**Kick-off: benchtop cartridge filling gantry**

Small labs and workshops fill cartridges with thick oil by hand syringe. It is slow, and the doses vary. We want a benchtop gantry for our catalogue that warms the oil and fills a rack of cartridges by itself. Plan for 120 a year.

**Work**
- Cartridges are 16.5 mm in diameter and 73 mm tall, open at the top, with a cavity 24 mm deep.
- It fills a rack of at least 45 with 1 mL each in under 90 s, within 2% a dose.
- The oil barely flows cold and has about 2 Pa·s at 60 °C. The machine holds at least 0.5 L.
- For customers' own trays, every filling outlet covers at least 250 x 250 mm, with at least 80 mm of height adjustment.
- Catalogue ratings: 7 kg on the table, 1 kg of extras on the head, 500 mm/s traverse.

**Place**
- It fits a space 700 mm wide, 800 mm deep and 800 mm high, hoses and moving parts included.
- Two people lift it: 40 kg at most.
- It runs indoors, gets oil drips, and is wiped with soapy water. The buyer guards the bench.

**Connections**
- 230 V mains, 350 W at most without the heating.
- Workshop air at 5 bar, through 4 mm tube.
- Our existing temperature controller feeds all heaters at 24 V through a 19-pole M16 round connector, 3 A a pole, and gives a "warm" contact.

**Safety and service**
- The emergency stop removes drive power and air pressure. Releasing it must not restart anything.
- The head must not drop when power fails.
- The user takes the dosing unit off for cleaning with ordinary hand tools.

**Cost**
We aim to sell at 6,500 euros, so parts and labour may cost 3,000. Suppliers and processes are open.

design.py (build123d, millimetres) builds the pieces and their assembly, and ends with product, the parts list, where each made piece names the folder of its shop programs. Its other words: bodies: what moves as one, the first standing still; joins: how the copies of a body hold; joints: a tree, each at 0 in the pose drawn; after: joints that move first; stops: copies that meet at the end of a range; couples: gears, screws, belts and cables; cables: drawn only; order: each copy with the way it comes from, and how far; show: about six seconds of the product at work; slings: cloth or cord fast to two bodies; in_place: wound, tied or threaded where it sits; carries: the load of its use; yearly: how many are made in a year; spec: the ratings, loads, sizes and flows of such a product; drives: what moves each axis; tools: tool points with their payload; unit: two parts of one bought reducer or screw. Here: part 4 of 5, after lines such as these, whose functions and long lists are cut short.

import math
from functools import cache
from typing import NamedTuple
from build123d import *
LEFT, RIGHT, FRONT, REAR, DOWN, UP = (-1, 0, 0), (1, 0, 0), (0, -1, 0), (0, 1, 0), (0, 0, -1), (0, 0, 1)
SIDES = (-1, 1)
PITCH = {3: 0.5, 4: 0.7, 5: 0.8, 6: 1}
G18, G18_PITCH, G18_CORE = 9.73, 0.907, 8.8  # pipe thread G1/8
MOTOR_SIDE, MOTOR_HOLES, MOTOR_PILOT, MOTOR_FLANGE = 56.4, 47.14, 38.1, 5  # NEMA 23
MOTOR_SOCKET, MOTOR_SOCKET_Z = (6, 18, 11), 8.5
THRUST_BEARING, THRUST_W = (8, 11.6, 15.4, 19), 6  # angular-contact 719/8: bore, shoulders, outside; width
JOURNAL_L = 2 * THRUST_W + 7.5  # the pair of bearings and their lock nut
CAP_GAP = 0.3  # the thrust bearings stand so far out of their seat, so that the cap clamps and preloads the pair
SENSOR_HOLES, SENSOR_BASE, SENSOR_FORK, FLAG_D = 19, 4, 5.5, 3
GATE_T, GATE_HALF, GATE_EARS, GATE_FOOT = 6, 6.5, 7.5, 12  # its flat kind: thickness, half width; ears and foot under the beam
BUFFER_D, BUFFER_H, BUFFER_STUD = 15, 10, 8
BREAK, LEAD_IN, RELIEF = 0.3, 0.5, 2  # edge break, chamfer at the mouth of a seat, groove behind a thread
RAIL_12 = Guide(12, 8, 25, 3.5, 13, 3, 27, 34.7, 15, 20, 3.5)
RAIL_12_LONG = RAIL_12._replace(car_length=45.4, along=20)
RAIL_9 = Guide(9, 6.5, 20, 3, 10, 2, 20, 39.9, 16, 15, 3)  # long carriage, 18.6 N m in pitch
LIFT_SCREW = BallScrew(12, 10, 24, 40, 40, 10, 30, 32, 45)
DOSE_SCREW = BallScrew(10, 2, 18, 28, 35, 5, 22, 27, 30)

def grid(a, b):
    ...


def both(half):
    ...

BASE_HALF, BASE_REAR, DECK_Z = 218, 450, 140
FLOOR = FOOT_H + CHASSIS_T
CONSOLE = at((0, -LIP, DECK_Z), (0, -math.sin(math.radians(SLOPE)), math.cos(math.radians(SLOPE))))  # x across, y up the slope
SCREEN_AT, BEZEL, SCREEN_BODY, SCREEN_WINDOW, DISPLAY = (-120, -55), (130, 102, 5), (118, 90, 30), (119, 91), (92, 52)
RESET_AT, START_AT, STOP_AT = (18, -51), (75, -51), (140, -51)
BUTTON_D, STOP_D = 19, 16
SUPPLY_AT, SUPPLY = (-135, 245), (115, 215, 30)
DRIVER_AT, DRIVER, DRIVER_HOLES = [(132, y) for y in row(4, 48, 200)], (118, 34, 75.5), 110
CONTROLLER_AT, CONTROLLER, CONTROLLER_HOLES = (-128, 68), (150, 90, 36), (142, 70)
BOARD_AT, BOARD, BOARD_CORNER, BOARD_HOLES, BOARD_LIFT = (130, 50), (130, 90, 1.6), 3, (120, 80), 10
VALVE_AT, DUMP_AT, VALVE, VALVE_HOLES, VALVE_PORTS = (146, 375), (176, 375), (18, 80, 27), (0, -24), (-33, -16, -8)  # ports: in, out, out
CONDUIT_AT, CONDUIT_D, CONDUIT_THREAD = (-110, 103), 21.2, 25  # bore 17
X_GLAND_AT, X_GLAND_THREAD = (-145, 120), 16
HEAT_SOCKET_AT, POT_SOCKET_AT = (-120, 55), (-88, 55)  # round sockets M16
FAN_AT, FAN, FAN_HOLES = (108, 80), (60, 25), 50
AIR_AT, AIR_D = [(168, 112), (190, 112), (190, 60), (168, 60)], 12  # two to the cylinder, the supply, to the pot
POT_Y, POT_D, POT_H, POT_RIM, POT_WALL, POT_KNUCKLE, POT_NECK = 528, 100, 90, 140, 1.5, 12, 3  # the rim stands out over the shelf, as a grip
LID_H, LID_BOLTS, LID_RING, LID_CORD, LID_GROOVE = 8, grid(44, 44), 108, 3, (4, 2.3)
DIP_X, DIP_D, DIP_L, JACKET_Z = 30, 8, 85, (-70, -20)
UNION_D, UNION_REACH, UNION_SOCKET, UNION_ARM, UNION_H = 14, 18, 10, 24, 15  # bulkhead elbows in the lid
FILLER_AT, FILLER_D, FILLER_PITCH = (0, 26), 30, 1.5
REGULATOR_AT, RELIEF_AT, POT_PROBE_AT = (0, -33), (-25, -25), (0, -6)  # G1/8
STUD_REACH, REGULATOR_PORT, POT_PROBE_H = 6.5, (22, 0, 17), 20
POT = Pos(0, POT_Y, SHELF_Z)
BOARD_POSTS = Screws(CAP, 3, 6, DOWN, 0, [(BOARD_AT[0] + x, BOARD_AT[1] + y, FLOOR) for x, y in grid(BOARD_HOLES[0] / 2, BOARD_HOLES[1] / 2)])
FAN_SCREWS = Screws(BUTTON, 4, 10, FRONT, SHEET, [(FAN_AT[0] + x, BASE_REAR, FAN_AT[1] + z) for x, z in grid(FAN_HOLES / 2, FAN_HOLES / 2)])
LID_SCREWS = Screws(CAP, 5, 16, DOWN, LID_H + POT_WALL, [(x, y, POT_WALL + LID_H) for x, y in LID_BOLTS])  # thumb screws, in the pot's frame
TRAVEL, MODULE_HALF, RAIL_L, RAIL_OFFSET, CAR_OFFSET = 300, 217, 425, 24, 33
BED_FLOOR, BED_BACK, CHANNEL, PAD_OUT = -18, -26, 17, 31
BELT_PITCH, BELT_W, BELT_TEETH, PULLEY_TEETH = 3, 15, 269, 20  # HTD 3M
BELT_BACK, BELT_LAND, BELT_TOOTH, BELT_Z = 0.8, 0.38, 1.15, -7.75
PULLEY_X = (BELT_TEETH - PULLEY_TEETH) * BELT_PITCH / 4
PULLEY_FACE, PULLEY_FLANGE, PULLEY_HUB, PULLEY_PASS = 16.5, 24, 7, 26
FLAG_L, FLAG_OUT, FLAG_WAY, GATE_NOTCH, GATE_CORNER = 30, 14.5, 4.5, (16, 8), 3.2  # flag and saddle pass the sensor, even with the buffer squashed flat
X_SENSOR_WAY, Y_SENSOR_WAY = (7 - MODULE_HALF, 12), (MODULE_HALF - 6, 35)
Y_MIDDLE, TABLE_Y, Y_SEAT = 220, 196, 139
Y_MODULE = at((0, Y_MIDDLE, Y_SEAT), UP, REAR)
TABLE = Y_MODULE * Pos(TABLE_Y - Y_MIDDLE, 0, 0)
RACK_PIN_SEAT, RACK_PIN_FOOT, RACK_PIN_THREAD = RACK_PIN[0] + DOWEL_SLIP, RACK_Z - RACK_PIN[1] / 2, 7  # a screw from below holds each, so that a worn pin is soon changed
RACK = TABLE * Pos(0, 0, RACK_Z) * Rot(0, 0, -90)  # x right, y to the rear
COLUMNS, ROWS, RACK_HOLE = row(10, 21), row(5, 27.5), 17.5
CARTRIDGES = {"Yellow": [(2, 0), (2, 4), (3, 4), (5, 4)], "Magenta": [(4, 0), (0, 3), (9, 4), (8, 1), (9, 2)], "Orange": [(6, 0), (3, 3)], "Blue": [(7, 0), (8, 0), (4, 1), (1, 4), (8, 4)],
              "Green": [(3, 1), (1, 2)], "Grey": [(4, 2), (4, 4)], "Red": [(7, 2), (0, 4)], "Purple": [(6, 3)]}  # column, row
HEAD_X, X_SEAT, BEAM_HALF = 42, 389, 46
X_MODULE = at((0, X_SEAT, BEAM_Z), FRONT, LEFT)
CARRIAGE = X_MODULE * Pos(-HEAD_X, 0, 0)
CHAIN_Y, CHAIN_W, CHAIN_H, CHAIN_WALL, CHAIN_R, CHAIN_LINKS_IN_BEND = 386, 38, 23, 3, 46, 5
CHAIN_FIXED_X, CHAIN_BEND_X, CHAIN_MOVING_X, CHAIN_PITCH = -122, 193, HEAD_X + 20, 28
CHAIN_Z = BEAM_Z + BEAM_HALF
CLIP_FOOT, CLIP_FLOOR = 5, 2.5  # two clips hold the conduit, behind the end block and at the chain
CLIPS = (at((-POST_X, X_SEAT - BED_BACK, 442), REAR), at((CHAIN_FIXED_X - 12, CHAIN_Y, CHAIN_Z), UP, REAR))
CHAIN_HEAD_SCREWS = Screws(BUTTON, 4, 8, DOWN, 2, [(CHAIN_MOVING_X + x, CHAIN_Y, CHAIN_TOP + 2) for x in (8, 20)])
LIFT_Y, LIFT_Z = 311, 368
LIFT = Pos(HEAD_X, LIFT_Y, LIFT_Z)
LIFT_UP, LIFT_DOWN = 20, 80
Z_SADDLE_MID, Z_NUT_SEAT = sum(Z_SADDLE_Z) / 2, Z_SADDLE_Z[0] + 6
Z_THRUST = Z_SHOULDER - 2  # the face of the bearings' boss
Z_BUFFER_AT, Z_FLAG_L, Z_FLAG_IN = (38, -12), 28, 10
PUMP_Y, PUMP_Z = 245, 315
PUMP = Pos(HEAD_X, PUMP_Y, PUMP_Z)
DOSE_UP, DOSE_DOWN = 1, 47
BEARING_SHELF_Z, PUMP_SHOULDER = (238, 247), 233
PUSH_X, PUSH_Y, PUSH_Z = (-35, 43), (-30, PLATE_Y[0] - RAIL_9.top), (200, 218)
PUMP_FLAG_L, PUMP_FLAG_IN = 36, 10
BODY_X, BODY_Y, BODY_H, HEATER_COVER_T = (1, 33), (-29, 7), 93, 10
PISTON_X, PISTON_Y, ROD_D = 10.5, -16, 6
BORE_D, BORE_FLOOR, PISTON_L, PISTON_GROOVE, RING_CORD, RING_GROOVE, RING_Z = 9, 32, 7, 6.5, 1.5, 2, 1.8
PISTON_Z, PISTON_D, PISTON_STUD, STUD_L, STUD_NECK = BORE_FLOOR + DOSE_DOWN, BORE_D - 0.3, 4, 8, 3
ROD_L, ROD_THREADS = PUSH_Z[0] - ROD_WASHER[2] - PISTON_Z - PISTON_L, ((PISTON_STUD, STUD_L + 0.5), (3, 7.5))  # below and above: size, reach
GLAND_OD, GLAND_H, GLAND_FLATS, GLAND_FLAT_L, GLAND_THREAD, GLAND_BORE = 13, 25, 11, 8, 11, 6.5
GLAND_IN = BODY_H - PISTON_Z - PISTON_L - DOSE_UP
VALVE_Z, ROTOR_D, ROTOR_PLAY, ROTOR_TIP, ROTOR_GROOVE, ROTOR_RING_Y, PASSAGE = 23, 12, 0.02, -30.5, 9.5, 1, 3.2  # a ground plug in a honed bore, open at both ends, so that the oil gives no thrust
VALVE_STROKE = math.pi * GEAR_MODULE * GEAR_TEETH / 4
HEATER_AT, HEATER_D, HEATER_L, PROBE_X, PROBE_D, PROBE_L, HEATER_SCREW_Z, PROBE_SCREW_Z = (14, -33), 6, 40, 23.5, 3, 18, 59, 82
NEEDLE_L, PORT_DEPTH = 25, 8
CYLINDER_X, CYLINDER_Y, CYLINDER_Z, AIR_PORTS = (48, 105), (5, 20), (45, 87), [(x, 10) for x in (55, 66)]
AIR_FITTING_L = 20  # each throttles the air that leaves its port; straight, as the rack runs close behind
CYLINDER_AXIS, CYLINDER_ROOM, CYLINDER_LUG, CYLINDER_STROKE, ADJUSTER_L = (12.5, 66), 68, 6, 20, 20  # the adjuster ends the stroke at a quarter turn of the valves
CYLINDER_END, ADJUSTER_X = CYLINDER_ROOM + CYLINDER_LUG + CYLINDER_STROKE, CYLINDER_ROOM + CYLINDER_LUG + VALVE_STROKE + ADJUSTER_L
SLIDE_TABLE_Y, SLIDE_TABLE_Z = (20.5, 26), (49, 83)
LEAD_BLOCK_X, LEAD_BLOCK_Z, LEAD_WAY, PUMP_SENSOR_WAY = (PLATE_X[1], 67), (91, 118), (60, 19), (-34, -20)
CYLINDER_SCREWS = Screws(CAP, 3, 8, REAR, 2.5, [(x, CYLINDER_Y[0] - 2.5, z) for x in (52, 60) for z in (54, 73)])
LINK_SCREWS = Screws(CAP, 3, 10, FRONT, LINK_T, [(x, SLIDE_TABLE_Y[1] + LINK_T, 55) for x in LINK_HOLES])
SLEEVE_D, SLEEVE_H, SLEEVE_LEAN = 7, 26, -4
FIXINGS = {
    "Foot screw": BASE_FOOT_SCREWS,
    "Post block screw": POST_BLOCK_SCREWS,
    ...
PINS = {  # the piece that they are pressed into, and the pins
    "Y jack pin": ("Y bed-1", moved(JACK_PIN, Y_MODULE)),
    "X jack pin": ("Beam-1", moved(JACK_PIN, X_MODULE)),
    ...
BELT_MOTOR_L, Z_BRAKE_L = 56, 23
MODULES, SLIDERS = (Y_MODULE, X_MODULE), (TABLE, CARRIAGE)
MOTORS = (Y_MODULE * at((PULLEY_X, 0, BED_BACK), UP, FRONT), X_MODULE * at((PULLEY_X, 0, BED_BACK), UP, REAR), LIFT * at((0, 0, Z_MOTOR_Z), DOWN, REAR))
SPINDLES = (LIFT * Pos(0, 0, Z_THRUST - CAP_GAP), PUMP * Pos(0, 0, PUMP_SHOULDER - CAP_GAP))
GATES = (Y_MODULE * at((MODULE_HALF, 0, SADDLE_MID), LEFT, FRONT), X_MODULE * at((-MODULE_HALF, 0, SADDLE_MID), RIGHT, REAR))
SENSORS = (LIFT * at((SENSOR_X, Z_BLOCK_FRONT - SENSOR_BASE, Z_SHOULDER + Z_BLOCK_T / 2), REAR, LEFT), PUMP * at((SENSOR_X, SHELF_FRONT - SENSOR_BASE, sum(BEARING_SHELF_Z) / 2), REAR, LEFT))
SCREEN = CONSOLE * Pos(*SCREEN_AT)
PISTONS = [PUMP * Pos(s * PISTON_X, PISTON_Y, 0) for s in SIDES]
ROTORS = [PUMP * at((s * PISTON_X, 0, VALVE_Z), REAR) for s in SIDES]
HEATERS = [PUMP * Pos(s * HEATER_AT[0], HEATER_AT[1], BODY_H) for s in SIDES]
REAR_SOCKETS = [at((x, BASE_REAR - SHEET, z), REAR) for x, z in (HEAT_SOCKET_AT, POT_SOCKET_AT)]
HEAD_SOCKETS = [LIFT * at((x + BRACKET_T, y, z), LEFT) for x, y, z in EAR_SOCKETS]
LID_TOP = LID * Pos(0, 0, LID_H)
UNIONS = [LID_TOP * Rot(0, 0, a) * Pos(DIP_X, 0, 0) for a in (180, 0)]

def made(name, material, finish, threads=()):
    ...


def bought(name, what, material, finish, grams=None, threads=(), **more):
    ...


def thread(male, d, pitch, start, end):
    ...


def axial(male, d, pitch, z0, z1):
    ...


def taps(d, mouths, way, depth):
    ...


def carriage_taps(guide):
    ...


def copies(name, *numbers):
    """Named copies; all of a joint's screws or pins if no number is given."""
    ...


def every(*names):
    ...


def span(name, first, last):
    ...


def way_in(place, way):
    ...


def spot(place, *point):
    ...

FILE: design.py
def put(what, way=None, travel=60):
    what = [what] if isinstance(what, str) else what
    return {"put": what, **({"from": list(way), "travel": travel} if way else {})}


def screw(*names):
    return [put(copies(name), [-v for v in FIXINGS[name].way], FIXINGS[name].length + 8) for name in names]


def press(*names):
    return [put(copies(name), [-v if PINS[name][1].behind else v for v in PINS[name][1].way], PINS[name][1].length + 8) for name in names]


def group(name, way, travel, *steps):
    return [{"group": name, "steps": list(steps)}, put("@" + name, way, travel)]


def module_steps(k, axis, place):
    """Rails, motor and idler go on the bed of Y (1) or on the beam (2)."""
    out, back = way_in(place, UP), way_in(place, DOWN)
    return [*press(f"{axis} jack pin"), put(span("Rail", 2 * k - 1, 2 * k), out), *screw(f"{axis} rail screw"),
            *group(f"{axis} motor", back, 60, put([f"Belt motor-{k}", f"Belt motor shaft-{k}"]), put(f"Pulley-{k}", out), *screw(f"{axis} pulley screw")), *screw(f"{axis} motor screw"),
            put(f"Tensioner-{k}", back), put([f"Idler-{k}", f"Idler race-{k}"], out, 90), *screw(f"{axis} idler screw")]


def slider_steps(k, axis, place, home):
    """The belt follows once the screws under it are in, and the jack screw tightens it before the tensioner is locked; then its clamp, the carriages and the saddle."""
    out, along = way_in(place, UP), [way_in(place, (s, 0, 0)) for s in SIDES]
    return [{"put": [f"Belt-{k}"], "in_place": "wound"}, *screw(f"{axis} jack screw", f"{axis} tensioner screw"),
            put(f"Belt clamp-{k}", out, 90), put(f"Belt anchor-{k}", out, 90), *screw(f"{axis} clamp screw"),
            put(span("Rail carriage", 4 * k - 3, 4 * k - 2), along[0], 260), put(span("Rail carriage", 4 * k - 1, 4 * k), along[1], 260),
            *group(f"{axis} saddle", out, 90, put(f"{axis} saddle-1"), put(f"Buffer-{2 * k - 1}", along[0], 20), put(f"Buffer-{2 * k}", along[1], 20), put(f"Home flag-{k}", along[home > 0], 20)),
            *screw(f"{axis} carriage screw", f"{axis} anchor screw")]


def sensor(k):
    return [f"Home sensor-{k}", f"Sensor lamp-{k}"]


def bearing(kind, k):
    return [f"{kind} outer ring-{k}", f"{kind} inner ring-{k}"]


def thrust_steps(k, holder, axis):
    return [put(holder), put(bearing("Thrust", 2 * k), DOWN, 30), put(bearing("Thrust", 2 * k - 1), DOWN, 30), put(f"Bearing cap-{k}", DOWN, 20), *screw(f"{axis} cap screw"), put(sensor(k), FRONT, 20), *screw(f"{axis} sensor screw")]


def pump_side_steps(k, side, way):
    return group(f"{side} pump", FRONT, 90, put(f"{side} pump body-1"),
                 *group(f"{side} rotor", REAR, 60, put(f"{side} valve rotor-1"), put(f"Rotor ring-{k}", FRONT, 40)), put(f"Nose ring-{k}", FRONT, 10),
                 *group(f"{side} plunger", UP, 30, put(f"Plunger-{k}"), put(f"Piston-{k}", DOWN, 15), put(f"Guide band-{k}", DOWN, 15), put(f"Piston ring-{k}", DOWN, 15)),
                 *group(f"{side} gland", UP, 130, put(f"Gland-{k}"), put(f"Gland bush-{k}", UP, 15)), put(f"Plunger washer-{k}", UP, 10), put(f"Needle-{k}", DOWN, 15), put(f"Oil fitting-{k}", way, 15))


def heater_steps(k, side):
    return group(f"{side} heater", FRONT, 20, put(f"{side} heater cover-1"), put([f"Heater-{k}", f"Heater sleeve-{k}"], UP, 50), put(f"Temperature probe-{k}", UP, 30), put([f"Heater screw-{k}", f"Probe screw-{k}"], FRONT, 12))


def cable(d, finish, *legs):
    """Legs are (body, points); the cable runs through each point the way its neighbours lie."""
    stops = [(body, Vector(point)) for body, points in legs for point in points]
    steps = [(b - a).normalized() for (_, a), (_, b) in zip(stops, stops[1:])]
    ways = [(a + b).normalized() for a, b in zip(steps[:1] + steps, steps + steps[-1:])]
    return {"d": d, "finish": finish, "through": [[body, [round(v, 1) for v in point], [round(v, 3) for v in way]] for (body, point), way in zip(stops, ways)]}


def wire(d, finish, *points):
    return cable(d, finish, ("frame", points))


def pair(d, *points):
    """A red and a black core side by side."""
    last = len(points) - 1
    return [wire(d, finish, *(Vector(p) + Vector(s * (k < last), 0, s * (k > 0)) for k, p in enumerate(points))) for s, finish in ((-1.2, RED), (1.2, "black plastic"))]


def harness(y, *rest):
    """From inside the base through the conduit and along one lane of the drag chain, to the carriage."""
    return [("frame", [*(Vector(p) + Vector(0.4 * y, 0, 0) for p in CONDUIT[:-2]), *(p + Vector(0, 0.4 * y, 0) for p in CONDUIT[-2:]), *((x, CHAIN_Y + y, CHAIN_LOW) for x in (CHAIN_FIXED_X + 16, CHAIN_FIXED_X + 30, 40, CHAIN_BEND_X - 6))]),
            ("carriage", [(CHAIN_BEND_X + CHAIN_R - 2, CHAIN_Y + y, CHAIN_LOW + CHAIN_R), *((x, CHAIN_Y + y, CHAIN_LOW + 2 * CHAIN_R) for x in (CHAIN_BEND_X - 6, CHAIN_MOVING_X + 30, CHAIN_MOVING_X - 2)), *rest])]


def through_x_gland(offset):
    x, z = X_GLAND_AT[0] + offset, X_GLAND_AT[1]
    return [(x + 10, 380, z - 8), (x, 430, z), (x, 472, z), (x - 18, 490, z - 3), (x - 60, 493, z - 4), (x - 92, 484, z + 2), (x - 98, 458, 170), (x - 94, 430, 250), (x - 87, 420, 330), (x - 80, 420, 385)]


def motor_plug(k):
    return [spot(MOTORS[k], MOTOR_SIDE / 2 + MOTOR_SOCKET[0] + out, 0, MOTOR_SOCKET_Z - BELT_MOTOR_L) for out in (16, 0)]


def socket_back(k):
    return [spot(HEAD_SOCKETS[k], 0, 0, z) for z in (-22, -7)]


def air_port(valve, k):
    """Down into a port of one of the two air valves."""
    return [(valve[0], valve[1] + VALVE_PORTS[k], FLOOR + VALVE[2] + z) for z in (26, 9)]


def air_bulkhead(k):
    return [(AIR_AT[k][0], BASE_REAR - y, AIR_AT[k][1]) for y in (14, 28)]


def driver_plug(k, x):
    """Down into the signal (x < 0) or power plug of a driver."""
    top = Vector(DRIVER_AT[k][0] + x, DRIVER_AT[k][1] - 7, FLOOR + DRIVER[2])
    return [top + Vector(-14, 0, 17), top + Vector(-2, 0, 8), top]


def board_terminal(name):
    """Down onto a terminal of the stop board."""
    x, y = BOARD_TERMINALS[name]
    foot = Vector(BOARD_AT[0] + x, BOARD_AT[1] + y, FLOOR + BOARD_LIFT + BOARD[2])
    return [foot + Vector(0, 0, 24), foot]


def controller_terminal(x, side=1):
    foot = Vector(CONTROLLER_AT[0] + x, CONTROLLER_AT[1] + side * 37, FLOOR + CONTROLLER[2])
    return [foot + Vector(0, 0, 12), foot]


def to_conduit(*start):
    return "frame", [*start, (CONDUIT_AT[0], 385, CONDUIT_AT[1])]


def from_driver(k):
    return to_conduit(*driver_plug(k, 34)[::-1], (80, DRIVER_AT[k][1], 106), (20, DRIVER_AT[k][1] + 15, 98), (-70, 290, 98), (-104, 345, 101))


def from_controller(x):
    return to_conduit(*controller_terminal(x)[::-1], (CONTROLLER_AT[0] + x, 135, 92), (-112, 300, 100))


CHAIN_LOW = CHAIN_Z + CHAIN_H / 2
BOARD_TERMINALS = {"fan": (-46, 37), "controller": (-37, 37), "screen": (-28, 37), "supply": (8, 37), "brake": (52, 22), "valve": (52, 8), "dump": (52, -6),
                   "reset": (-42, -37), "stop": (-22, -37), "drivers 1": (4.5, -37), "drivers 2": (31, -37), "relay sense": (45, -37)}
THROUGH_CLIPS = [[Vector(spot(clip, 0, y, CLIP_FOOT + CONDUIT_D / 2)) for y in (7, -7)] for clip in CLIPS]
CONDUIT = [(CONDUIT_AT[0], 435, CONDUIT_AT[1]), (CONDUIT_AT[0], 474, CONDUIT_AT[1]), (-130, 518, 100), (-185, 535, 98), (-238, 510, 112), (-258, 462, 170), (-256, 438, 260), (-238, 430, 395),
           *THROUGH_CLIPS[0], (-229, 447, 478), (-214, 468, 504), (-185, 468, 510), (-168, 440, 520), (-160, 402, 526), *THROUGH_CLIPS[1]]
SUPPLY_ROW = (SUPPLY_AT[1] + SUPPLY[1] / 2 - 9, FLOOR + 18)
BLACK, RED, GREY, BLUE = "black rubber", "red plastic", "grey plastic", "blue plastic"
SLEEVE_TOPS = [Vector(spot(heater, SLEEVE_LEAN, 0, SLEEVE_H)) for heater in HEATERS]
PLUG_ENDS = [Vector(spot(socket, 0, 0, 32)) for socket in HEAD_SOCKETS]

# Rails:  230 V, 2 A    fused inlet and switch -> supply; earth to the studs in chassis, rear panel and shell, and by bare screw seats to the deck
#         24 V, 14.6 A  supply -> stop board; unswitched from there, fused at 2 A: controller 0.3 A, screen 0.2 A, fan 0.1 A, the relays' coils
#         24 V, 2 x 3.5 A  two pairs of drivers, each by a 5 A fuse, a 6 A contact of both safety relays in series, and an inrush limiter
#         24 V, 0.5 A   by a third contact of both relays: the Z brake, the 5/2 valve, and the dump valve, which vents cylinder and pot without it
#                       the brake returns through the controller's output 2, so it opens only once the Z driver holds
#         24 V, 6.3 A   from the separate temperature controller, at the first rear socket, 3 A a pole at most: a heater, thermal fuse and Pt100 in each
#                       head block and, by the second socket, on the pot and in the hoses, each regulated by itself; one pair brings its "warm" contact
# Stop:   each of the mushroom's two contacts holds one relay with force-guided contacts; Reset picks them up only if both have dropped.
# Motors: driver 1 pump, 2 Z, 3 X, 4 Y; 2.8 A a phase on 0.34 mm2 cores, the pump 0.7 A on 0.25 mm2. Pump and Z by conduit and drag chain, X by a gland of its own, Y inside the base.
#         The conduit's five cables fill 42% of it; all that goes to the head is plugged at the chain bracket.
# Inputs: four home sensors, the cylinder's reed switch, Start, a sense line from each pair of drivers, and "warm", without which the pump is barred. Output 1 works the 5/2 valve.
# Air:    5 bar -> dump valve -> 5/2 valve and cylinder, with a meter-out restrictor in each port; and -> regulator, 1.5 bar -> pot, which pushes the oil up hoses of 6 mm bore (1.1 bar lost at the full rate).
CABLES = [
    wire(6, BLACK, (-172, 426, 78), (-172, 400, 78), (-170, 362, 68), (-168.5, 346, 54), (-168, *SUPPLY_ROW)),
    wire(2.5, "green plastic", (-180, 426, 62), (-180, 416, 58), (-174, 432, 34), (-170, 422, 25.5), (-170, 413, 25.3)),
    wire(2.5, "green plastic", (-182, 426, 66), (-186, 416, 68), (-196, 432, 74), (-198, 445, 66), (-198, 446.5, 58)),
    wire(2.5, "green plastic", (-178, 426, 68), (-180, 412, 74), (-188, 380, 100), (-193, 345, 110), (-208, 325, 108), (-214.5, 322, 98), (-214.5, 322, 88)),
    wire(5, RED, (-106, *SUPPLY_ROW), (-105, 342, 58), (-85, 305, 72), (-40, 200, 74), (40, 110, 72), (110, 92, 74), *board_terminal("supply")),
    *[wire(4, RED, *board_terminal(f"drivers {k // 2 + 1}")[::-1], (132, 40, 92), (126, 104, 117), *([(128, DRIVER_AT[k][1] - 22, 119)] if k else []), *driver_plug(k, 16)[1:]) for k in range(4)],
    *[wire(3.5, GREY, *controller_terminal(50 - 10 * k)[::-1], (-55, DRIVER_AT[k][1] - 8, 84), (45, DRIVER_AT[k][1] - 7, 96), (70, DRIVER_AT[k][1] - 7, 110), *driver_plug(k, -27)) for k in range(4)],
    wire(3, RED, *board_terminal("controller")[::-1], (70, 60, 78), (-40, 36, 82), (-66, 31, 80), *controller_terminal(52, -1)),
    wire(4, GREY, *board_terminal("relay sense")[::-1], (150, 4, 80), (-40, 8, 86), (-78, 26, 84), *controller_terminal(42, -1)),
    wire(3, RED, *board_terminal("screen")[::-1], (80, 50, 72), (-20, -5, 62), (-70, -22, 62), spot(SCREEN, 30, -15, -42), spot(SCREEN, 30, -15, -SCREEN_BODY[2])),
    wire(4, GREY, *controller_terminal(0, -1)[::-1], (-126, 14, 82), spot(SCREEN, 0, 10, -44), spot(SCREEN, 0, 10, -SCREEN_BODY[2])),
    wire(3, BLUE, *board_terminal("reset")[::-1], (72, 4, 68), (40, -8, 64), spot(CONSOLE, *RESET_AT, -47), spot(CONSOLE, *RESET_AT, -37)),
    wire(3, BLUE, *controller_terminal(30, -1)[::-1], (-80, 12, 78), (40, -2, 66), spot(CONSOLE, *START_AT, -47), spot(CONSOLE, *START_AT, -37)),
    *[wire(3, RED, *(Vector(p) + Vector(x, 0, 0) for p in board_terminal("stop")[::-1]), (120 + x, 2, 70), *(spot(CONSOLE, STOP_AT[0] + x, STOP_AT[1] + 3, z) for z in (-46, -34))) for x in both(3)],
    *pair(1.6, *board_terminal("fan")[::-1], (72, 104, 70), (62, 150, 66), (62, 300, 66), (62, 400, 74), (66, 432, 76), (FAN_AT[0] - FAN[0] / 2, 436, 76)),
    *[core for name, (x, y), lane in (("valve", VALVE_AT, 200), ("dump", DUMP_AT, 206))
      for core in pair(1.6, *board_terminal(name)[::-1], (lane - 4, 84, 72), (lane, 130, 68), (lane, 300, 68), (x + 14, 350, 92), (x + 2, y + 24, 72), (x, y + 26, FLOOR + VALVE[2] + 3))],
    wire(2.5, GREY, spot(REAR_SOCKETS[0], -2, 3, -7), (-124, 424, 56), (-140, 370, 68), (-138, 140, 74), *controller_terminal(-10)),
    wire(5, BLACK, *driver_plug(3, 34)[::-1], (120, 290, 110), (84, 350, 84), (70, 398, 67), *motor_plug(0)),
    wire(2.5, BLACK, *controller_terminal(-20)[::-1], (-140, 135, 84), (-62, 330, 84), (-42, 418, 90), *(spot(Y_MODULE, *Y_SENSOR_WAY, z) for z in (BED_BACK - 8, BED_BACK, 0)),
         spot(Y_MODULE, 214, 31, 4), spot(Y_MODULE, 214.8, 14, 1), spot(GATES[0], -2, -GATE_FOOT - 3, 3), spot(GATES[0], 0, -GATE_FOOT, 3)),
    wire(5, BLACK, *driver_plug(2, 34)[::-1], (80, DRIVER_AT[2][1], 106), (20, 250, 98), (-80, 310, 100), *through_x_gland(-1.5), (-212, 436, 404), *motor_plug(1)),
    wire(2.5, BLACK, *controller_terminal(-30)[::-1], (-156, 135, 92), *through_x_gland(2.5), (-210, 420, 412), (-180, 420, 430), (140, 420, 430), (170, 422, 432), (204, 428, 446),
         *(spot(X_MODULE, *X_SENSOR_WAY, z) for z in (BED_BACK - 7, BED_BACK - 2, BED_FLOOR + 2, BED_FLOOR + 5)), spot(GATES[1], 0, -GATE_FOOT - 6, 3), spot(GATES[1], 0, -GATE_FOOT, 3)),
    # Z motor and brake share a cable, and so do the three sensors of carriage and head
    cable(5.5, BLACK, from_driver(1), *harness(12.5, (45, 398, 620), (34, 386, 642), *motor_plug(2))),
    wire(3, BLACK, *board_terminal("brake")[::-1], (184, 96, 96), (182, 150, 118), *driver_plug(1, 34)[1:]),
    cable(3, BLACK, ("carriage", [motor_plug(2)[1], (HEAD_X, 355, 663), (HEAD_X, 348, 675), (HEAD_X, LIFT_Y + 23, 676)])),
    cable(5.5, BLACK, from_controller(-44), *harness(-12.5, (42, 368, 606), *socket_back(2))),
    cable(2.5, BLACK, ("carriage", [*socket_back(2)[::-1], (58, 358, 584), (92, 352, 596), (99, 325, 596), (92, 295, 588), (70, 284, 590), (30, 286, 590), (17, 289, 588), (16, 289, 582)])),
    *[cable(4.5, BLACK, to_conduit((HEAT_SOCKET_AT[0], 441.5, HEAT_SOCKET_AT[1]), (-122, 410, 56), (-130, 365, 70), (-118, 362, 96)), *harness(y, *socket_back(k))) for k, y in enumerate((-6, 0))],
    cable(4.5, BLACK, from_driver(0), *harness(6, (42, 388, 606), *socket_back(3))),
    cable(4.5, BLACK, ("carriage", [PLUG_ENDS[3], PLUG_ENDS[3] + Vector(-16, -6, -3), (-56, 335, 584)]),
          ("head", [(-50, 290, 566), (-38, 270, 580), (-10, 256, 610), (11, 250, 632), (11, 250, 660), (6, 250, 672), (8, 250, 679), (HEAD_X - MOTOR_SIDE / 2, 250, 680)])),
    *[cable(2.5, BLACK, ("carriage", [PLUG_ENDS[2], PLUG_ENDS[2] + Vector(-10, -4, -3), (-50, 330, 580)]), ("head", rest)) for rest in (
        [(-46, 284, 564), (-36, 262, 588), (-10, 238, 610), (4, 227, 612), *(spot(PUMP, *PUMP_SENSOR_WAY, z) for z in (291, 287, 275, 272)), (13, 217, 581), spot(SENSORS[1], 0, 15, 2)],
        [(-42, 290, 558), (-15, 277, 552), (20, 277, 552), (80, 279, 552), (94, 286, 541), (97, 286, 520), (97, 286, 474), (104, 283, 459), (105, 270, 450), spot(PUMP, *LEAD_WAY, 125), spot(PUMP, *LEAD_WAY, CYLINDER_Z[1])])],
    cable(CONDUIT_D, BLACK, ("frame", CONDUIT[1:])),
    # heater leads, from their plugs round to the red sleeves
    cable(5.5, BLACK, ("carriage", [PLUG_ENDS[0], PLUG_ENDS[0] + Vector(-24, -3, -3)]), ("head", [(-104, 290, 583), (-116, 245, 562), (-98, 218, 538), (-62, 210, 499), (-8, 209, 466), SLEEVE_TOPS[0] + Vector(-5, 0, 10), SLEEVE_TOPS[0]])),
    cable(5.5, BLACK, ("carriage", [PLUG_ENDS[1], PLUG_ENDS[1] + Vector(-24, -3, -3)]), ("head", [(-96, 300, 588), (-103, 240, 556), (-88, 208, 535), (-48, 200, 504), (16, 203, 468), SLEEVE_TOPS[1] + Vector(-6, 0, 10), SLEEVE_TOPS[1]])),
    *[cable(1.5, GREY, ("head", [spot(PUMP, s * PROBE_X, HEATER_AT[1], BODY_H + 4), spot(PUMP, s * (PROBE_X - 1), HEATER_AT[1], BODY_H + 13), top + Vector(s * 3, 0, -4)])) for s, top in zip(SIDES, SLEEVE_TOPS)],
    # heated oil hoses, PTFE 8 x 6 in spiral wrap
    cable(12, "#d2571c plastic", ("head", [spot(PUMP, -BODY_X[1] - 12, PISTON_Y, VALVE_Z), (-22, 230, 338), (-70, 238, 324), (-115, 255, 295)]),
          ("frame", [(-150, 280, 256), (-171, 310, 210), (-168, 365, 168), (-150, 435, 156), (-128, 495, 148), (-92, 525, 141), spot(UNIONS[0], UNION_ARM, 0, UNION_H)])),
    cable(12, "#d2571c plastic", ("head", [spot(PUMP, BODY_X[1] + 12, PISTON_Y, VALVE_Z), (104, 230, 338), (146, 236, 321), (189, 250, 285)]),
          ("frame", [(219, 268, 231), (226, 295, 186), (208, 328, 156), (174, 368, 158), (148, 435, 154), (128, 495, 148), (92, 525, 141), spot(UNIONS[1], UNION_ARM, 0, UNION_H)])),
    wire(4, BLACK, spot(REAR_SOCKETS[1], 0, 0, 32), (-87, 498, 56), (-76, 520, 62), spot(POT, -POT_D / 2 - 2, 0, sum(JACKET_Z) / 2)),
    wire(6, BLACK, spot(REAR_SOCKETS[0], 2, 3, -7), (-117, 426, 51), (-103, 414, 50), (-89, 426, 53), spot(REAR_SOCKETS[1], 0, 0, -7)),
    wire(2.5, BLACK, spot(REAR_SOCKETS[1], 0, -2, 32), (-88, 494, 62), (-84, 505, 110), (-62, 512, 160), (-16, 520, 168), *(spot(LID_TOP, *POT_PROBE_AT, POT_PROBE_H + z) for z in (10, 0))),
    wire(3.5, BLACK, spot(REAR_SOCKETS[1], 2, -2, 32), (-92, 496, 62), (-92, 516, 100), (-88, 524, 136)),  # the hoses' heating wires in series, with their probe and thermal fuse
    wire(2.5, BLACK, (-62, POT_Y, 144), (-45, POT_Y + 6, 156), (0, POT_Y + 6, 158), (45, POT_Y + 6, 156), (62, POT_Y, 144)),
    # air: through the dump valve to the 5/2 valve and the pot; from the 5/2 valve on to the cylinder, with a loop behind the base for the travel of X
    wire(4, BLUE, *air_bulkhead(2), (188, 400, 76), (184, 356, 96), *air_port(DUMP_AT, 0)),
    wire(4, BLUE, *air_port(DUMP_AT, 1)[::-1], (161, 350, 90), *air_port(VALVE_AT, 0)),
    wire(4, BLUE, *air_bulkhead(3), (168, 404, 72), (174, 380, 90), *air_port(DUMP_AT, 2)),
    *[wire(4, BLUE, *air_bulkhead(k), (154 + 6 * k, 380, 104), *air_port(VALVE_AT, k + 1)) for k in range(2)],
    wire(4, BLUE, *((AIR_AT[3][0], BASE_REAR + y, AIR_AT[3][1]) for y in (12, 26)), (150, 490, 80), (110, 488, 118), (70, 494, 140), spot(LID_TOP * Pos(*REGULATOR_AT), *REGULATOR_PORT)),
    *[cable(4, BLACK, ("head", [spot(PUMP, px, py, CYLINDER_Z[0] - AIR_FITTING_L), spot(PUMP, px + 3, py + 3, 12), spot(PUMP, px + 25, 45, -10)]),
            ("frame", [(x - 12, 380, 232), (x + 8, 470, 165), (x + 10, 535, 135), (x + 10, 555, 92), (x + 8, 530, 68), (x + 2, 502, 95), (x, 482, z), (x, BASE_REAR + 12, z)])) for (px, py), (x, z) in zip(AIR_PORTS, AIR_AT)],
]
ALUMINIUM, PROFILE, STEEL, WET_STEEL, ACETAL = "aluminium 6061-T6", "aluminium 6063-T6", "steel DC01", "stainless steel 316", "acetal (POM)"
SATIN, WHITE = "aluminium", "#dcdedb paint"
COLOURS = {"Yellow": "#e3dc14", "Magenta": "#cf2a96", "Orange": "#ec7d12", "Blue": "#14237f", "Green": "#14935c", "Grey": "#6f86a0", "Red": "#dc2430", "Purple": "#7c1a63"}
GUIDE_12, GUIDE_Z, GUIDE_9 = ("profile rail and carriage miniature " + size for size in ("12, standard, 425 long, 2.84 kN", "12, long, 150 long, 3.72 kN", "9, long, 115 long, 2.55 kN"))
BELT_MOTOR = "NEMA stepper motor 23, 56 x 56, D shaft 8, 1.2 N m, 2.8 A"
Z_MOTOR = "NEMA stepper motor 23, 56 x 56, D shaft 8, 1.2 N m, 2.8 A, with 24 V power-off brake 0.5 N m"
PUMP_MOTOR = "NEMA stepper motor 23, 56 x 82, D shaft 8, 1.9 N m, 2.8 A"
Z_SCREW, PUMP_SCREW = "ball screw and nut 12 x 10, thread 176 long, 3.8 kN", "ball screw and nut 10 x 2, thread 111 long, 2.4 kN"
IDLER, SENSOR = "idler pulley HTD 3M, 20 teeth, 15 mm belt, with two shielded ball bearings, bore 5", "slotted photomicrosensor, 5 mm slot, 24 V, NPN"
TOUCHSCREEN, STOP = "4.3 inch touchscreen panel, 24 V 5 W, RS-232", "emergency stop button 16 mm, 27 mm head, twist release, 2 NC"
RESET, START = (f"panel push button 19 mm, momentary, flush, 5 A, with a {colour} LED ring 24 V 0.3 W" for colour in ("red", "green"))
CYLINDER, HEATER = "guided twin-bore air cylinder (slide table) 10 x 20, double-acting, M5 ports, with reed switch", "cartridge heater 6 x 40, 24 V 40 W, with thermal fuse and sleeved leads"
THRUST = "angular-contact ball bearing 719/8, 8 x 19 x 6, one of a pair matched face to face with light preload, 2.15 kN"
CHAIN = "drag chain 17 x 32, R46, 20 links with end brackets"
OUTWARD, INWARD = way_in(CONSOLE, UP), way_in(CONSOLE, DOWN)
CARTRIDGE_COPIES = [copy for colour, places in CARTRIDGES.items() for copy in span(f"{colour} cartridge", 1, len(places))]
Y_RANGE, X_RANGE = ([s * TRAVEL / 2 - now for s in SIDES] for now in (TABLE_Y - Y_MIDDLE, HEAD_X))
DEGREES_A_MM = 360 / (PULLEY_TEETH * BELT_PITCH)


def over(column, line):
    """Where X and Y stand when the left needle is over that hole of the rack."""
    return {"x": COLUMNS[column] + PISTON_X - HEAD_X, "y": PUMP_Y + PISTON_Y - TABLE_Y - ROWS[line]}


def fill(millilitres):
    return [{"move": {"z": -16}, "seconds": 0.4}, {"move": {"dose": -round(1000 * millilitres / (math.pi * BORE_D ** 2 / 4), 1), "z": -11}, "seconds": 0.7}, {"move": {"z": LIFT_UP / 2}, "seconds": 0.3}]


product = {
    "name": "Benchtop cartridge filling gantry",
    "yearly": 120,
    "pieces": dict([
        *[made(name, ALUMINIUM, SATIN) for name in (
            "Chassis plate", "Post block", "Bed stand", "Tensioner", "Belt anchor", "Belt clamp", "Y saddle", "X saddle", "Table plate", "Riser", "Tray", "Left end block", "Right end block",
            "Z base", "Z foot block", "Z bearing block", "Z motor plate", "Z saddle", "Slide plate", "Pump plate", "Motor shelf", "Bearing shelf", "Tail shelf", "Push block",
            "Left heater cover", "Right heater cover", "Valve bracket", "Rack link", "Bearing cap", "Pot lid")],
        *[made(name, PROFILE, SATIN) for name in ("Y bed", "Y cover", "Post", "Beam", "Beam cover")],
        *[made(name, STEEL, WHITE) for name in ("Left side panel", "Right side panel", "Console", "Rear panel", "Deck", "Pot shelf")],
        *[made(name, ALUMINIUM, "black paint") for name in ("Y front cap", "Y rear cap", "End cap")],
        *[made(name, WET_STEEL, "stainless steel") for name in ("Oil pot", "Dip tube")],
        made("Plunger", WET_STEEL, "stainless steel", axial(False, PISTON_STUD, PITCH[PISTON_STUD], 0, ROD_THREADS[0][1])),
        made("Piston", WET_STEEL, "stainless steel", axial(True, PISTON_STUD, PITCH[PISTON_STUD], PISTON_L + RELIEF, PISTON_L + STUD_L)),
        made("Gland", WET_STEEL, "stainless steel", axial(True, GLAND_THREAD, 1, -RELIEF, -GLAND_IN)),
        *[made(f"{side} pump body", WET_STEEL, "stainless steel", [thread(False, GLAND_THREAD, 1, (s * PISTON_X, PISTON_Y, BODY_H), (s * PISTON_X, PISTON_Y, BODY_H - GLAND_IN))]) for s, side in zip(SIDES, ("Left", "Right"))],
        *[made(name, "stainless steel 303", "stainless steel") for name in ("Corner standoff", "Middle standoff")],
        *[made(f"{side} valve rotor", "stainless steel 420", "ground steel") for side in ("Left", "Right")], made("Rack foot", ACETAL, "white plastic"),
        *[made(name, "acrylic", "clear") for name in ("Rack base", "Rack top")],
        *[made(name, "phenolic laminate", "#7a2410 plastic") for name in ("Heat break", "Lead block")],
        made("Foam layer", "foam", "white plastic"), made("Chain bracket", "aluminium 5052-H32", SATIN), made("Valve rack", "brass C360", "brass"), made("Stop board", "FR4", "green plastic"),
        *[(name, {"bought": f"{s.kind} M{s.d}x{s.length}"}) for name, s in FIXINGS.items()],
        ("Clinch nut", {"bought": "CLINCH M4"}), ("Inlet nut", {"bought": "ISO4032 M3"}), ("Earth nut", {"bought": "ISO4032 M4"}), ("Rubber pad", {"bought": "FOOT 10x3"}),
        ("Lid nut", {"bought": "CLINCH M5"}), ("Adjuster nut", {"bought": "ISO4035 M5"}), ("Plunger washer", {"bought": "ISO7089 M3"}),
        *[(name, {"bought": f"ISO2338 {pins.d}x{pins.length}"}) for name, (holder, pins) in PINS.items()],
        *[(name, {"bought": f"ISO2338 {FLAG_D}x{length}"}) for name, length in (("Home flag", FLAG_L), ("Z flag", Z_FLAG_L), ("Pump flag", PUMP_FLAG_L))],
        *[(f"Tail {ring} ring", {"bought": "BEARING 686"}) for ring in ("outer", "inner")],
        bought("Thrust outer ring", THRUST, "bearing steel", "ground steel", 4.8), bought("Thrust inner ring", THRUST, "bearing steel", "ground steel", 2.2),
        bought("Rack pin", "locating pin 6 g6 x 20 with a taper nose, tapped M3", "stainless steel 303", "ground steel", 3.4, axial(False, 3, 0.5, 0, RACK_PIN_THREAD)),
        bought("Plunger screw", "shoulder screw 4 x 10, M3, 12.9", "alloy steel", "blackened steel", 2.1, axial(True, 3, 0.5, -1.5, -7)),
        bought("Lid screw", "knurled thumb screw M5 x 16, with collar, head 20 x 11.5", "stainless steel 303", "stainless steel", 16.2, axial(True, 5, 0.8, 0, -LID_SCREWS.length)),
        bought("Stroke adjuster", "stroke adjuster M5 x 20 for a slide table, with a knurled head", "stainless steel 303", "stainless steel", 10, axial(True, 5, 0.8, 0, -ADJUSTER_L)),
        bought("Fan screw", "self-tapping fan screw 4 x 10", "steel", "zinc steel", 1.3, axial(True, 4, -1.4, 0, -FAN_SCREWS.length)),
        bought("Rubber foot", "rubber foot 30 x 15 with steel washer", "rubber", "black rubber", 11),
        bought("Buffer", "rubber buffer 15 x 10 with M4 stud", "rubber", "black rubber", 4.5, axial(True, 4, 0.7, 0, -BUFFER_STUD)),
        bought("Board post", "hexagon standoff M3 x 10, male-female, brass", "brass", "brass", 2, axial(True, 3, 0.5, 0, -BOARD_POSTS.length) + axial(False, 3, 0.5, BOARD_LIFT, BOARD_LIFT - 6)),
        bought("Grommet", "push-in sleeve grommet for a 4.5 hole, bore 3", "rubber", "black rubber", 0.1),
        bought("Conduit clip", "snap-in holder for 21 mm corrugated conduit, one M4 screw", "PA6", "black plastic", 3),
        bought("Cable tie", "cable tie 4.8 x 300", "PA6", "#8fb4c8 plastic", 1.5, flexible=True),
        bought("Rail", GUIDE_12, "bearing steel", "ground steel", 276), bought("Rail carriage", GUIDE_12, "bearing steel", "ground steel", 34, carriage_taps(RAIL_12)),
        bought("Z rail", GUIDE_Z, "bearing steel", "ground steel", 98), bought("Z carriage", GUIDE_Z, "bearing steel", "ground steel", 54, carriage_taps(RAIL_12_LONG)),
        bought("Pump rail", GUIDE_9, "bearing steel", "ground steel", 44), bought("Pump carriage", GUIDE_9, "bearing steel", "ground steel", 26, carriage_taps(RAIL_9)),
        *[piece for name, what, grams in (("Belt motor", BELT_MOTOR, 680), ("Z motor", Z_MOTOR, 900), ("Pump motor", PUMP_MOTOR, 1080))
          for piece in (bought(name, what, "laminated steel", "black paint", grams), bought(name + " shaft", what, "stainless steel 303", "ground steel", 30))],
        bought("Pulley", "timing pulley HTD 3M, 20 teeth, 15 mm belt, bore 8", "aluminium 6061", "aluminium", 13, [thread(False, 4, 0.7, (0, 3.5, -PULLEY_HUB / 2), (0, 8, -PULLEY_HUB / 2))]),
        bought("Idler", IDLER, "aluminium 6061", "aluminium", 12), bought("Idler race", IDLER, "bearing steel", "ground steel", 4),
        bought("Belt", "timing belt round-tooth 3 mm, 15 wide, endless, 807 long, 269 teeth", "rubber", "black rubber", 30, flexible=True),
        bought("Z ball screw", Z_SCREW, "bearing steel", "bright steel", 160, axial(True, 8, 1, Z_THRUST + 2 * THRUST_W - 1, Z_THRUST - CAP_GAP + JOURNAL_L)), bought("Z ball nut", Z_SCREW, "bearing steel", "grey steel", 140),
        bought("Pump ball screw", PUMP_SCREW, "bearing steel", "bright steel", 75, axial(True, 8, 1, PUMP_SHOULDER + 2 * THRUST_W - 1, PUMP_SHOULDER - CAP_GAP + JOURNAL_L)), bought("Pump ball nut", PUMP_SCREW, "bearing steel", "grey steel", 50),
        bought("Lock nut", "self-locking bearing lock nut M8 x 1", "steel", "blackened steel", 3.5, axial(False, 8, 1, 0, 7)),
        bought("Coupling", "clamp coupling 20 x 22, slit, bores 6 and 8, 2 N m", "aluminium 7075", "aluminium", 15),
        bought("Home sensor", SENSOR, "PBT", "black plastic", 3), bought("Sensor lamp", SENSOR, "PC", "red plastic", 0.1), bought("Belt axis sensor", "flat " + SENSOR, "PBT", "black plastic", 2),
        bought("Drag chain", CHAIN, "PA6", "black plastic", 150), bought("Chain end", CHAIN, "PA6", "black plastic", 12, taps(4, CHAIN_HEAD_SCREWS.mouths, DOWN, 2 * CHAIN_WALL)),
        bought("Piston ring", "O-ring 6.3 x 1.5 FKM", "rubber FKM", "black rubber", 0.1), bought("Rotor ring", "O-ring 9.3 x 1.5 FKM", "rubber FKM", "black rubber", 0.1),
        bought("Nose ring", "O-ring 12 x 1.5 FKM", "rubber FKM", "black rubber", 0.1), bought("Lid ring", "O-ring 108 x 3 FKM", "rubber FKM", "black rubber", 4.5),
        bought("Guide band", "split piston guide ring 9 x 7 x 1.9, PTFE, food grade", "PTFE", "white plastic", 0.1, flexible=True), bought("Gland bush", "dry plain bush 6 x 8 x 10, food-grade polymer", "PEEK", "white plastic", 0.3),
        bought("Needle", "blunt dispensing needle 14 gauge, M6 hub with PTFE seal, 316", WET_STEEL, "stainless steel", 4, axial(True, 6, 1, 0, 6)),
        bought("Oil fitting", "tube fitting G1/8, 8 mm PTFE hose, straight, 316, with FKM seal", WET_STEEL, "stainless steel", 13, axial(True, G18, G18_PITCH, 0, -STUD_REACH)),
        bought("Pot union", "bulkhead elbow with compression ferrules and FKM face seal, 8 mm tube, M14 x 1, 316", WET_STEEL, "stainless steel", 48, axial(True, UNION_D, 1, 0, -UNION_REACH)),
        bought("Pot union nut", "thin nut M14 x 1, 316", WET_STEEL, "stainless steel", 3, axial(False, UNION_D, 1, 0, 4)),
        bought("Filler cap", "knurled filler plug M30 x 1.5 with FKM face seal and a vent groove", "aluminium 6061", "aluminium", 30, axial(True, FILLER_D, FILLER_PITCH, 0, -LID_H)),
        *[bought(name, what, material, finish, grams, axial(True, G18, G18_PITCH, 0, -STUD_REACH)) for name, what, material, finish, grams in (
            ("Pot regulator", "miniature relieving air regulator G1/8, 0.2 to 2 bar, with gauge, filter and FKM face seal", "aluminium", "black paint", 70),
            ("Relief valve", "safety valve G1/8, opens at 2 bar, with FKM face seal", "brass", "chrome", 25),
            ("Pot probe", "screw-in Pt100 temperature probe G1/8, stem 4 x 85, 316, with FKM face seal", WET_STEEL, "stainless steel", 18))],

        bought("Heater", HEATER, "stainless steel 304", "stainless steel", 7), bought("Heater sleeve", HEATER, "silicone", "#b3170f plastic", 1),
        bought("Temperature probe", "Pt100 temperature probe 3 x 22", "stainless steel 304", "stainless steel", 1),
        bought("Pot heater", "silicone band heater 100 x 50 with a spring clip, 24 V 40 W, with thermostat and thermal fuse", "silicone", "#c8501a plastic", 40),
        bought("Air cylinder", CYLINDER, "aluminium 6063", "aluminium", 85, taps(3, CYLINDER_SCREWS.mouths, REAR, 6.5) + taps(5, [(x, y, CYLINDER_Z[0]) for x, y in AIR_PORTS], UP, 5)
               + taps(5, [(CYLINDER_X[1], *CYLINDER_AXIS)], LEFT, CYLINDER_X[1] - CYLINDER_END)),
        bought("Cylinder slide", CYLINDER, "stainless steel 303", "stainless steel", 50, taps(3, LINK_SCREWS.mouths, FRONT, SLIDE_TABLE_Y[1] - SLIDE_TABLE_Y[0])),
        bought("Air fitting", "straight one-way flow restrictor M5 for 4 mm tube, meter-out, fixed orifice 0.4, 10 bar", "brass", "chrome", 5, axial(True, 5, 0.8, 0, -4)),
        bought("Air bulkhead", "push-in bulkhead union, 4 mm tube, M12 x 1", "brass", "chrome", 16, axial(True, AIR_D, 1, 0, -14)), bought("Air bulkhead nut", "thin nut M12 x 1", "brass", "chrome", 2, axial(False, AIR_D, 1, 0, 4)),
        bought("Solenoid valve", "5/2 solenoid air valve, 24 V 2.5 W, 4 mm push-in ports", "aluminium", "aluminium", 120),
        bought("Dump valve", "3/2 solenoid air valve, normally closed and venting, 24 V 2.5 W, 4 mm push-in ports with a twin outlet", "aluminium", "aluminium", 110),
        bought("Touchscreen", TOUCHSCREEN, "ABS V0", "#15171c plastic", 230), bought("Display", TOUCHSCREEN, "glass", "#b4f0f5 plastic", 25), bought("Screen clamp", "panel clamp with jack screw", "steel", "zinc steel", 4),
        bought("Reset button", RESET, "stainless steel 304", "stainless steel", 20, axial(True, BUTTON_D, 1, 0, -16)), bought("Reset lamp", RESET, "PC", "#f0501e plastic", 0.3),
        bought("Start button", START, "stainless steel 304", "stainless steel", 20, axial(True, BUTTON_D, 1, 0, -16)), bought("Start lamp", START, "PC", "#46d282 plastic", 0.3),
        bought("Button nut", "panel nut M19 x 1", "brass", "chrome", 3, axial(False, BUTTON_D, 1, 0, 3)), bought("Stop nut", "panel nut M16 x 1", "brass", "chrome", 3, axial(False, STOP_D, 1, 0, 3)),
        bought("Emergency stop", STOP, "stainless steel 304", "stainless steel", 20, axial(True, STOP_D, 1, 0, -14)), bought("Stop mushroom", STOP, "aluminium", "#b80f14 paint", 12),
        bought("Power supply", "switch-mode supply in a fan-cooled case, 230 V to 24 V, 14.6 A, 350 W", "aluminium", "aluminium", 760, taps(4, [(x, y, 0) for x, y in grid(25, 75)], UP, 5.5)),
        bought("Stepper driver", "microstep driver, 20 to 50 V, 4.2 A peak", "aluminium", "black paint", 230),
        bought("Motion controller", "four-axis motion controller, 24 V 6 W, 16 inputs, 8 outputs, RS-232", "steel", "dark grey paint", 380),
        bought("Earth terminal", "insulated earth lug for M4 and 1.5 mm2 wire", "copper", "blue plastic", 1),
        bought("Mains inlet", "mains entry module: C14 pins, rocker switch and 4 A fuse", "PA6 V0", "black plastic", 28),
        bought("Fan", "axial fan 60 x 60 x 25, 24 V 2 W, 38 m3/h", "PBT", "black plastic", 60),
        bought("Rear socket", "round keyed panel socket M16, 19 poles, 3 A", "zinc", "chrome", 10, axial(True, 16, 1, 0, 10)), bought("Rear socket nut", "thin nut M16 x 1", "brass", "chrome", 1.3, axial(False, 16, 1, 0, 2)),
        bought("Pot plug", "round keyed cable plug M16, 19 poles, 3 A", "zinc", "chrome", 18, axial(False, 16, 1, 5, 10)),
        *[piece for name, poles in (("Heater", "4 poles, 5 A"), ("Motor", "5 poles, 5 A"), ("Signal", "7 poles, 3 A")) for piece in (
            bought(f"{name} socket", f"round keyed panel socket M12, {poles}", "zinc", "chrome", 6, axial(True, 12, 1, 0, 10)), bought(f"{name} plug", f"round keyed cable plug M12, {poles}", "zinc", "chrome", 11, axial(False, 12, 1, 5, 10)))],
        bought("Heater socket nut", "thin nut M12 x 1, 2 thick", "brass", "chrome", 1, axial(False, 12, 1, 0, 2)),
        bought("Conduit gland", "conduit gland M25 x 1.5 with cable grip, for 21 mm corrugated conduit", "PA6", "black plastic", 12, axial(True, CONDUIT_THREAD, 1.5, 0, -10)),
        bought("Conduit nut", "gland lock nut M25 x 1.5", "PA6", "black plastic", 2, axial(False, CONDUIT_THREAD, 1.5, 0, 5)),
        bought("X cable gland", "cable gland M16 x 1.5 with a two-hole insert", "PA6", "black plastic", 6, axial(True, X_GLAND_THREAD, 1.5, 0, -8)),
        bought("X gland nut", "gland lock nut M16 x 1.5", "PA6", "black plastic", 1, axial(False, X_GLAND_THREAD, 1.5, 0, 5)),
        *[bought(f"{colour} cartridge", f"empty cartridge 16.5 x 73, {colour.lower()}", "copolyester", f"{shade} plastic", 12, prop=True) for colour, shade in COLOURS.items()],
    ]),
    "bodies": {
        "frame": ["Chassis plate-1"],
        "table": [*span("Rail carriage", 1, 4), *span("Buffer", 1, 2), *span("Rack pin", 1, 2), *span("Foam layer", 1, 2), *span("Corner standoff", 1, 4), *span("Middle standoff", 1, 2), *span("Rack foot", 1, 4), *CARTRIDGE_COPIES,
                  *every("Belt anchor", "Belt clamp", "Home flag", "Y saddle", "Table plate", "Riser", "Tray", "Rack base", "Rack top", "Y carriage screw", "Y anchor screw", "Y clamp screw", "Table screw", "Riser screw", "Tray screw",
                         "Rack pin screw", "Rack top screw", "Rack foot screw", "Rack base screw")],
        "carriage": [*span("Rail carriage", 5, 8), *span("Buffer", 3, 4), "Belt anchor-2", "Belt clamp-2", "Home flag-2", *sensor(1), *span("Z rail", 1, 2), *span("Thrust outer ring", 1, 2),
                     *span("Heater socket", 1, 2), *span("Heater socket nut", 1, 4), *span("Heater plug", 1, 2),
                     *every("Signal socket", "Signal plug", "Motor socket", "Motor plug", "Z foot dowel", "Z top dowel", "Z plate dowel", "Z rail pin"),
                     *every("X saddle", "Z base", "Z foot block", "Z bearing block", "Z motor plate", "Z motor", "Chain bracket", "Chain end", "Tail outer ring", "Bearing cap", "X carriage screw", "X anchor screw", "X clamp screw", "Wing screw",
                            "Z rail screw", "Z foot screw", "Z top screw", "Z cap screw", "Z plate screw", "Z motor screw", "Z sensor screw", "Bracket screw", "Chain head screw")],
        "head": [*span("Buffer", 5, 6), *sensor(2), *span("Thrust outer ring", 3, 4), "Tail outer ring-2", "Bearing cap-2", "Grommet-4",
                 *[copy for name in ("Z carriage", "Pump rail", "Cable tie", "Gland", "Gland bush", "Nose ring", "Needle", "Oil fitting", "Heater", "Heater sleeve", "Temperature probe", "Air fitting") for copy in span(name, 1, 2)],
                 *every("Tail shelf dowel", "Bearing shelf dowel", "Motor shelf dowel", "Pump rail pin", "Body dowel", "Stroke adjuster", "Adjuster nut"),
                 *every("Z saddle", "Z ball nut", "Z flag", "Slide plate", "Pump plate", "Motor shelf", "Bearing shelf", "Tail shelf", "Pump motor", "Heat break", "Left pump body", "Right pump body", "Left heater cover", "Right heater cover",
                        "Valve bracket", "Air cylinder", "Lead block", "Z carriage screw", "Z nut screw", "Slide screw", "Pump screw", "Pump rail screw", "Tail shelf screw", "Bearing shelf screw", "Motor shelf screw", "Pump cap screw",
                        "Pump motor screw", "Pump sensor screw", "Body screw", "Heater cover screw", "Heater screw", "Probe screw", "Valve bracket screw", "Cylinder screw", "Lead block screw")],
        "plungers": [*[copy for name in ("Pump carriage", "Plunger", "Plunger washer", "Plunger screw", "Piston", "Piston ring", "Guide band") for copy in span(name, 1, 2)],
                     *every("Push block", "Pump ball nut", "Pump flag", "Push block screw", "Pump nut screw")],
        "valve slide": every("Cylinder slide", "Rack link", "Link screw", "Valve rack", "Valve rack screw"),
        "left rotor": ["Left valve rotor-1", "Rotor ring-1"], "right rotor": ["Right valve rotor-1", "Rotor ring-2"],
        "y rotor": ["Belt motor shaft-1", "Pulley-1", "Y pulley screw-1"], "y idler": ["Idler-1"],
        "x rotor": ["Belt motor shaft-2", "Pulley-2", "X pulley screw-1"], "x idler": ["Idler-2"],
        "z rotor": ["Z ball screw-1", "Z motor shaft-1", "Coupling-1", "Lock nut-1", "Tail inner ring-1", *span("Thrust inner ring", 1, 2)],
        "pump rotor": ["Pump ball screw-1", "Pump motor shaft-1", "Coupling-2", "Lock nut-2", "Tail inner ring-2", *span("Thrust inner ring", 3, 4)],
    },
    "joins": [
        *[["Console-1", f"{side} side panel-1", "weld"] for side in ("Left", "Right")],  # TIG, ground flush before the powder coat
        *[[f"Clinch nut-{k}", holder, "press"] for k, holder in enumerate(2 * ["Left side panel-1"] + 2 * ["Right side panel-1"] + 8 * ["Rear panel-1"], 1)],
        *[[clamp, "Touchscreen-1", "clamp"] for clamp in span("Screen clamp", 1, 4)],
        *[[nut, "Pot shelf-1", "press"] for nut in span("Lid nut", 1, 4)], ["Pot heater-1", "Oil pot-1", "clamp"], ["Rubber pad-1", "Pot shelf-1", "glue"],
        *[[pin, holder, "press"] for name, (holder, pins) in PINS.items() for pin in copies(name)], *[[f"Gland bush-{k}", f"Gland-{k}", "press"] for k in (1, 2)],
        *[[f"Dip tube-{k}", f"Pot union-{k}", "crimp"] for k in (1, 2)],  # by the union's ferrule and cap nut, which are not drawn
        ["Home flag-1", "Y saddle-1", "press"], ["Home flag-2", "X saddle-1", "press"], ["Z flag-1", "Z saddle-1", "press"], ["Pump flag-1", "Push block-1", "press"],
        ["Rack base-1", "Tray-1", "rests"], ["Foam layer-1", "Rack base-1", "glue"], ["Foam layer-2", "Foam layer-1", "glue"],
        *[[cartridge, "Rack base-1", "rests"] for cartridge in CARTRIDGE_COPIES],
        *[[f"Coupling-{k}", f"{axis} {shaft}-1", "clamp"] for k, axis in ((1, "Z"), (2, "Pump")) for shaft in ("ball screw", "motor shaft")],
        ["Tail outer ring-1", "Z foot block-1", "press"], ["Tail outer ring-2", "Tail shelf-1", "press"],
        ["Tail inner ring-1", "Z ball screw-1", "press"], ["Tail inner ring-2", "Pump ball screw-1", "press"],  # a push fit, in which the screw can grow with heat
        *[[f"Grommet-{k}", holder, "press"] for k, holder in enumerate(("Y bed-1", "Y bed-1", "Beam-1", "Motor shelf-1"), 1)], ["Display-1", "Touchscreen-1", "glue"],
        *[[tie, "Pump motor-1", "tie"] for tie in span("Cable tie", 1, 2)],
    ],
    "joints": [
        {"name": "y", "type": "slide", "on": "frame", "moves": "table", "at": spot(TABLE, 0, 0, RAIL_12.top), "axis": REAR, "range": Y_RANGE},
        {"name": "x", "type": "slide", "on": "frame", "moves": "carriage", "at": spot(CARRIAGE, 0, 0, RAIL_12.top), "axis": RIGHT, "range": X_RANGE},
        {"name": "z", "type": "slide", "on": "carriage", "moves": "head", "at": spot(LIFT, 0, 0, Z_SADDLE_MID), "axis": UP, "range": [-LIFT_DOWN, LIFT_UP], "after": {"y": Y_RANGE[0]}},
        {"name": "dose", "type": "slide", "on": "head", "moves": "plungers", "at": spot(PUMP, 0, 0, PUSH_Z[0]), "axis": UP, "range": [-DOSE_DOWN, DOSE_UP]},
        {"name": "valve", "type": "slide", "on": "head", "moves": "valve slide", "at": spot(PUMP, CYLINDER_ROOM, *CYLINDER_AXIS), "axis": RIGHT, "range": [0, VALVE_STROKE]},
        *[{"name": f"{axis} {wheel}", "type": "hinge", "on": "frame", "moves": f"{axis} {wheel}", "at": spot(module, s * PULLEY_X, 0, BELT_Z), "axis": way_in(module, UP)} for axis, module in zip("yx", MODULES) for wheel, s in (("rotor", 1), ("idler", -1))],
        {"name": "z rotor", "type": "hinge", "on": "carriage", "moves": "z rotor", "at": spot(SPINDLES[0], 0, 0, 0), "axis": UP},
        {"name": "pump rotor", "type": "hinge", "on": "head", "moves": "pump rotor", "at": spot(SPINDLES[1], 0, 0, 0), "axis": UP},
        *[{"name": f"{side} rotor", "type": "hinge", "on": "head", "moves": f"{side} rotor", "at": spot(rotor, 0, 0, 0), "axis": REAR} for side, rotor in zip(("left", "right"), ROTORS)],
    ],
    "stops": [
        {"joint": "y", "at": Y_RANGE[0], "between": ["Buffer-1", "Y front cap-1"]}, {"joint": "y", "at": Y_RANGE[1], "between": ["Buffer-2", "Y rear cap-1"]},
        {"joint": "x", "at": X_RANGE[0], "between": ["Buffer-4", "Left end block-1"]}, {"joint": "x", "at": X_RANGE[1], "between": ["Buffer-3", "Right end block-1"]},
        {"joint": "z", "at": -LIFT_DOWN, "between": ["Buffer-5", "Z foot block-1"]}, {"joint": "z", "at": LIFT_UP, "between": ["Buffer-6", "Z bearing block-1"]},
        {"joint": "dose", "at": -DOSE_DOWN, "between": ["Piston-1", "Left pump body-1"]}, {"joint": "dose", "at": DOSE_UP, "between": ["Piston-1", "Gland-1"]},
        {"joint": "valve", "at": 0, "between": ["Cylinder slide-1", "Air cylinder-1"]}, {"joint": "valve", "at": VALVE_STROKE, "between": ["Cylinder slide-1", "Stroke adjuster-1"]},
    ],
    "couples": [
        *[couple for k, axis, sign in ((1, "y", -1), (2, "x", 1)) for couple in (
            {"follows": f"{axis} rotor", "drive": axis, "ratio": sign * DEGREES_A_MM, "between": [f"Pulley-{k}", f"Belt clamp-{k}"], "belt": f"Belt-{k}"},
            {"follows": f"{axis} idler", "drive": f"{axis} rotor", "between": [f"Idler-{k}", f"Pulley-{k}"], "belt": f"Belt-{k}"})],
        {"follows": "z rotor", "drive": "z", "ratio": -360 / LIFT_SCREW.lead, "between": ["Z ball screw-1", "Z ball nut-1"], "unit": True},
        {"follows": "pump rotor", "drive": "dose", "ratio": -360 / DOSE_SCREW.lead, "between": ["Pump ball screw-1", "Pump ball nut-1"], "unit": True},
        {"follows": "right rotor", "drive": "valve", "ratio": 90 / VALVE_STROKE, "between": ["Right valve rotor-1", "Valve rack-1"]},
        {"follows": "left rotor", "drive": "right rotor", "ratio": -1, "between": ["Left valve rotor-1", "Right valve rotor-1"]},
    ],
    # Forces: half the holding torque in running, all of it at peak; belts 60 mm a turn, ball screws 90% efficient; the pump's driver is set to a quarter of the current, which the pistons' studs bear in a stall; air at 5 bar on two pistons.
    "drives": [
        {"joint": "y", "by": ["Belt motor-1", "Belt motor shaft-1"], "rated": 60, "peak": 125, "speed": 500},
        {"joint": "x", "by": ["Belt motor-2", "Belt motor shaft-2"], "rated": 60, "peak": 125, "speed": 500},
        {"joint": "z", "by": ["Z motor-1", "Z motor shaft-1"], "rated": 300, "peak": 670, "speed": 200, "brake": True},
        {"joint": "dose", "by": ["Pump motor-1", "Pump motor shaft-1"], "rated": 650, "peak": 1300, "speed": 25},
        {"joint": "valve", "by": ["Air cylinder-1", "Cylinder slide-1"], "rated": 50, "peak": 78, "speed": 150},
    ],
    "tools": [{"on": "Needle-1", "at": spot(PISTONS[0], 0, 0, -NEEDLE_L), "payload_kg": 1}, {"on": "Tray-1", "at": spot(RACK, 0, 0, 0), "payload_kg": 7}],
    "slings": [["Drag chain-1", "frame", "carriage"]],
    "cables": CABLES,
    "order": [
        put("Chassis plate-1"), put(span("Post block", 1, 2) + span("Bed stand", 1, 2), UP), put("Power supply-1", UP), *screw("Post block screw", "Stand screw", "Supply screw"), put(span("Rubber foot", 1, 4), DOWN, 20), *screw("Foot screw"),
        put([*span("Stepper driver", 1, 4), *span("Board post", 1, 4), "Motion controller-1", "Solenoid valve-1", "Dump valve-1", "Earth terminal-1"], UP, 120), put("Stop board-1", UP, 120), *screw("Driver screw", "Controller screw", "Board screw", "Valve screw", "Earth screw"),
        *group("Y module", UP, 120, put("Y bed-1"), put("Grommet-1", UP, 20), put("Grommet-2", DOWN, 20), *module_steps(1, "Y", Y_MODULE)), *screw("Bed screw"), *slider_steps(1, "Y", Y_MODULE, 1),
        *group("shell", UP, 180, put("Console-1"), put("Left side panel-1", LEFT, 40), put("Right side panel-1", RIGHT, 40), put(span("Clinch nut", 1, 4), DOWN, 15),
               *screw("Shell earth screw"), put("Earth terminal-3", RIGHT, 15), put("Earth nut-2", RIGHT, 15),
               put(["Touchscreen-1", "Display-1"], OUTWARD), put(span("Screen clamp", 1, 2), LEFT, 12), put(span("Screen clamp", 3, 4), RIGHT, 12),
               put(["Reset button-1", "Reset lamp-1"], OUTWARD), put(["Start button-1", "Start lamp-1"], OUTWARD), put(["Emergency stop-1", "Stop mushroom-1"], OUTWARD), put([*span("Button nut", 1, 2), "Stop nut-1"], INWARD, 45)),
        *screw("Left shell screw", "Right shell screw"),
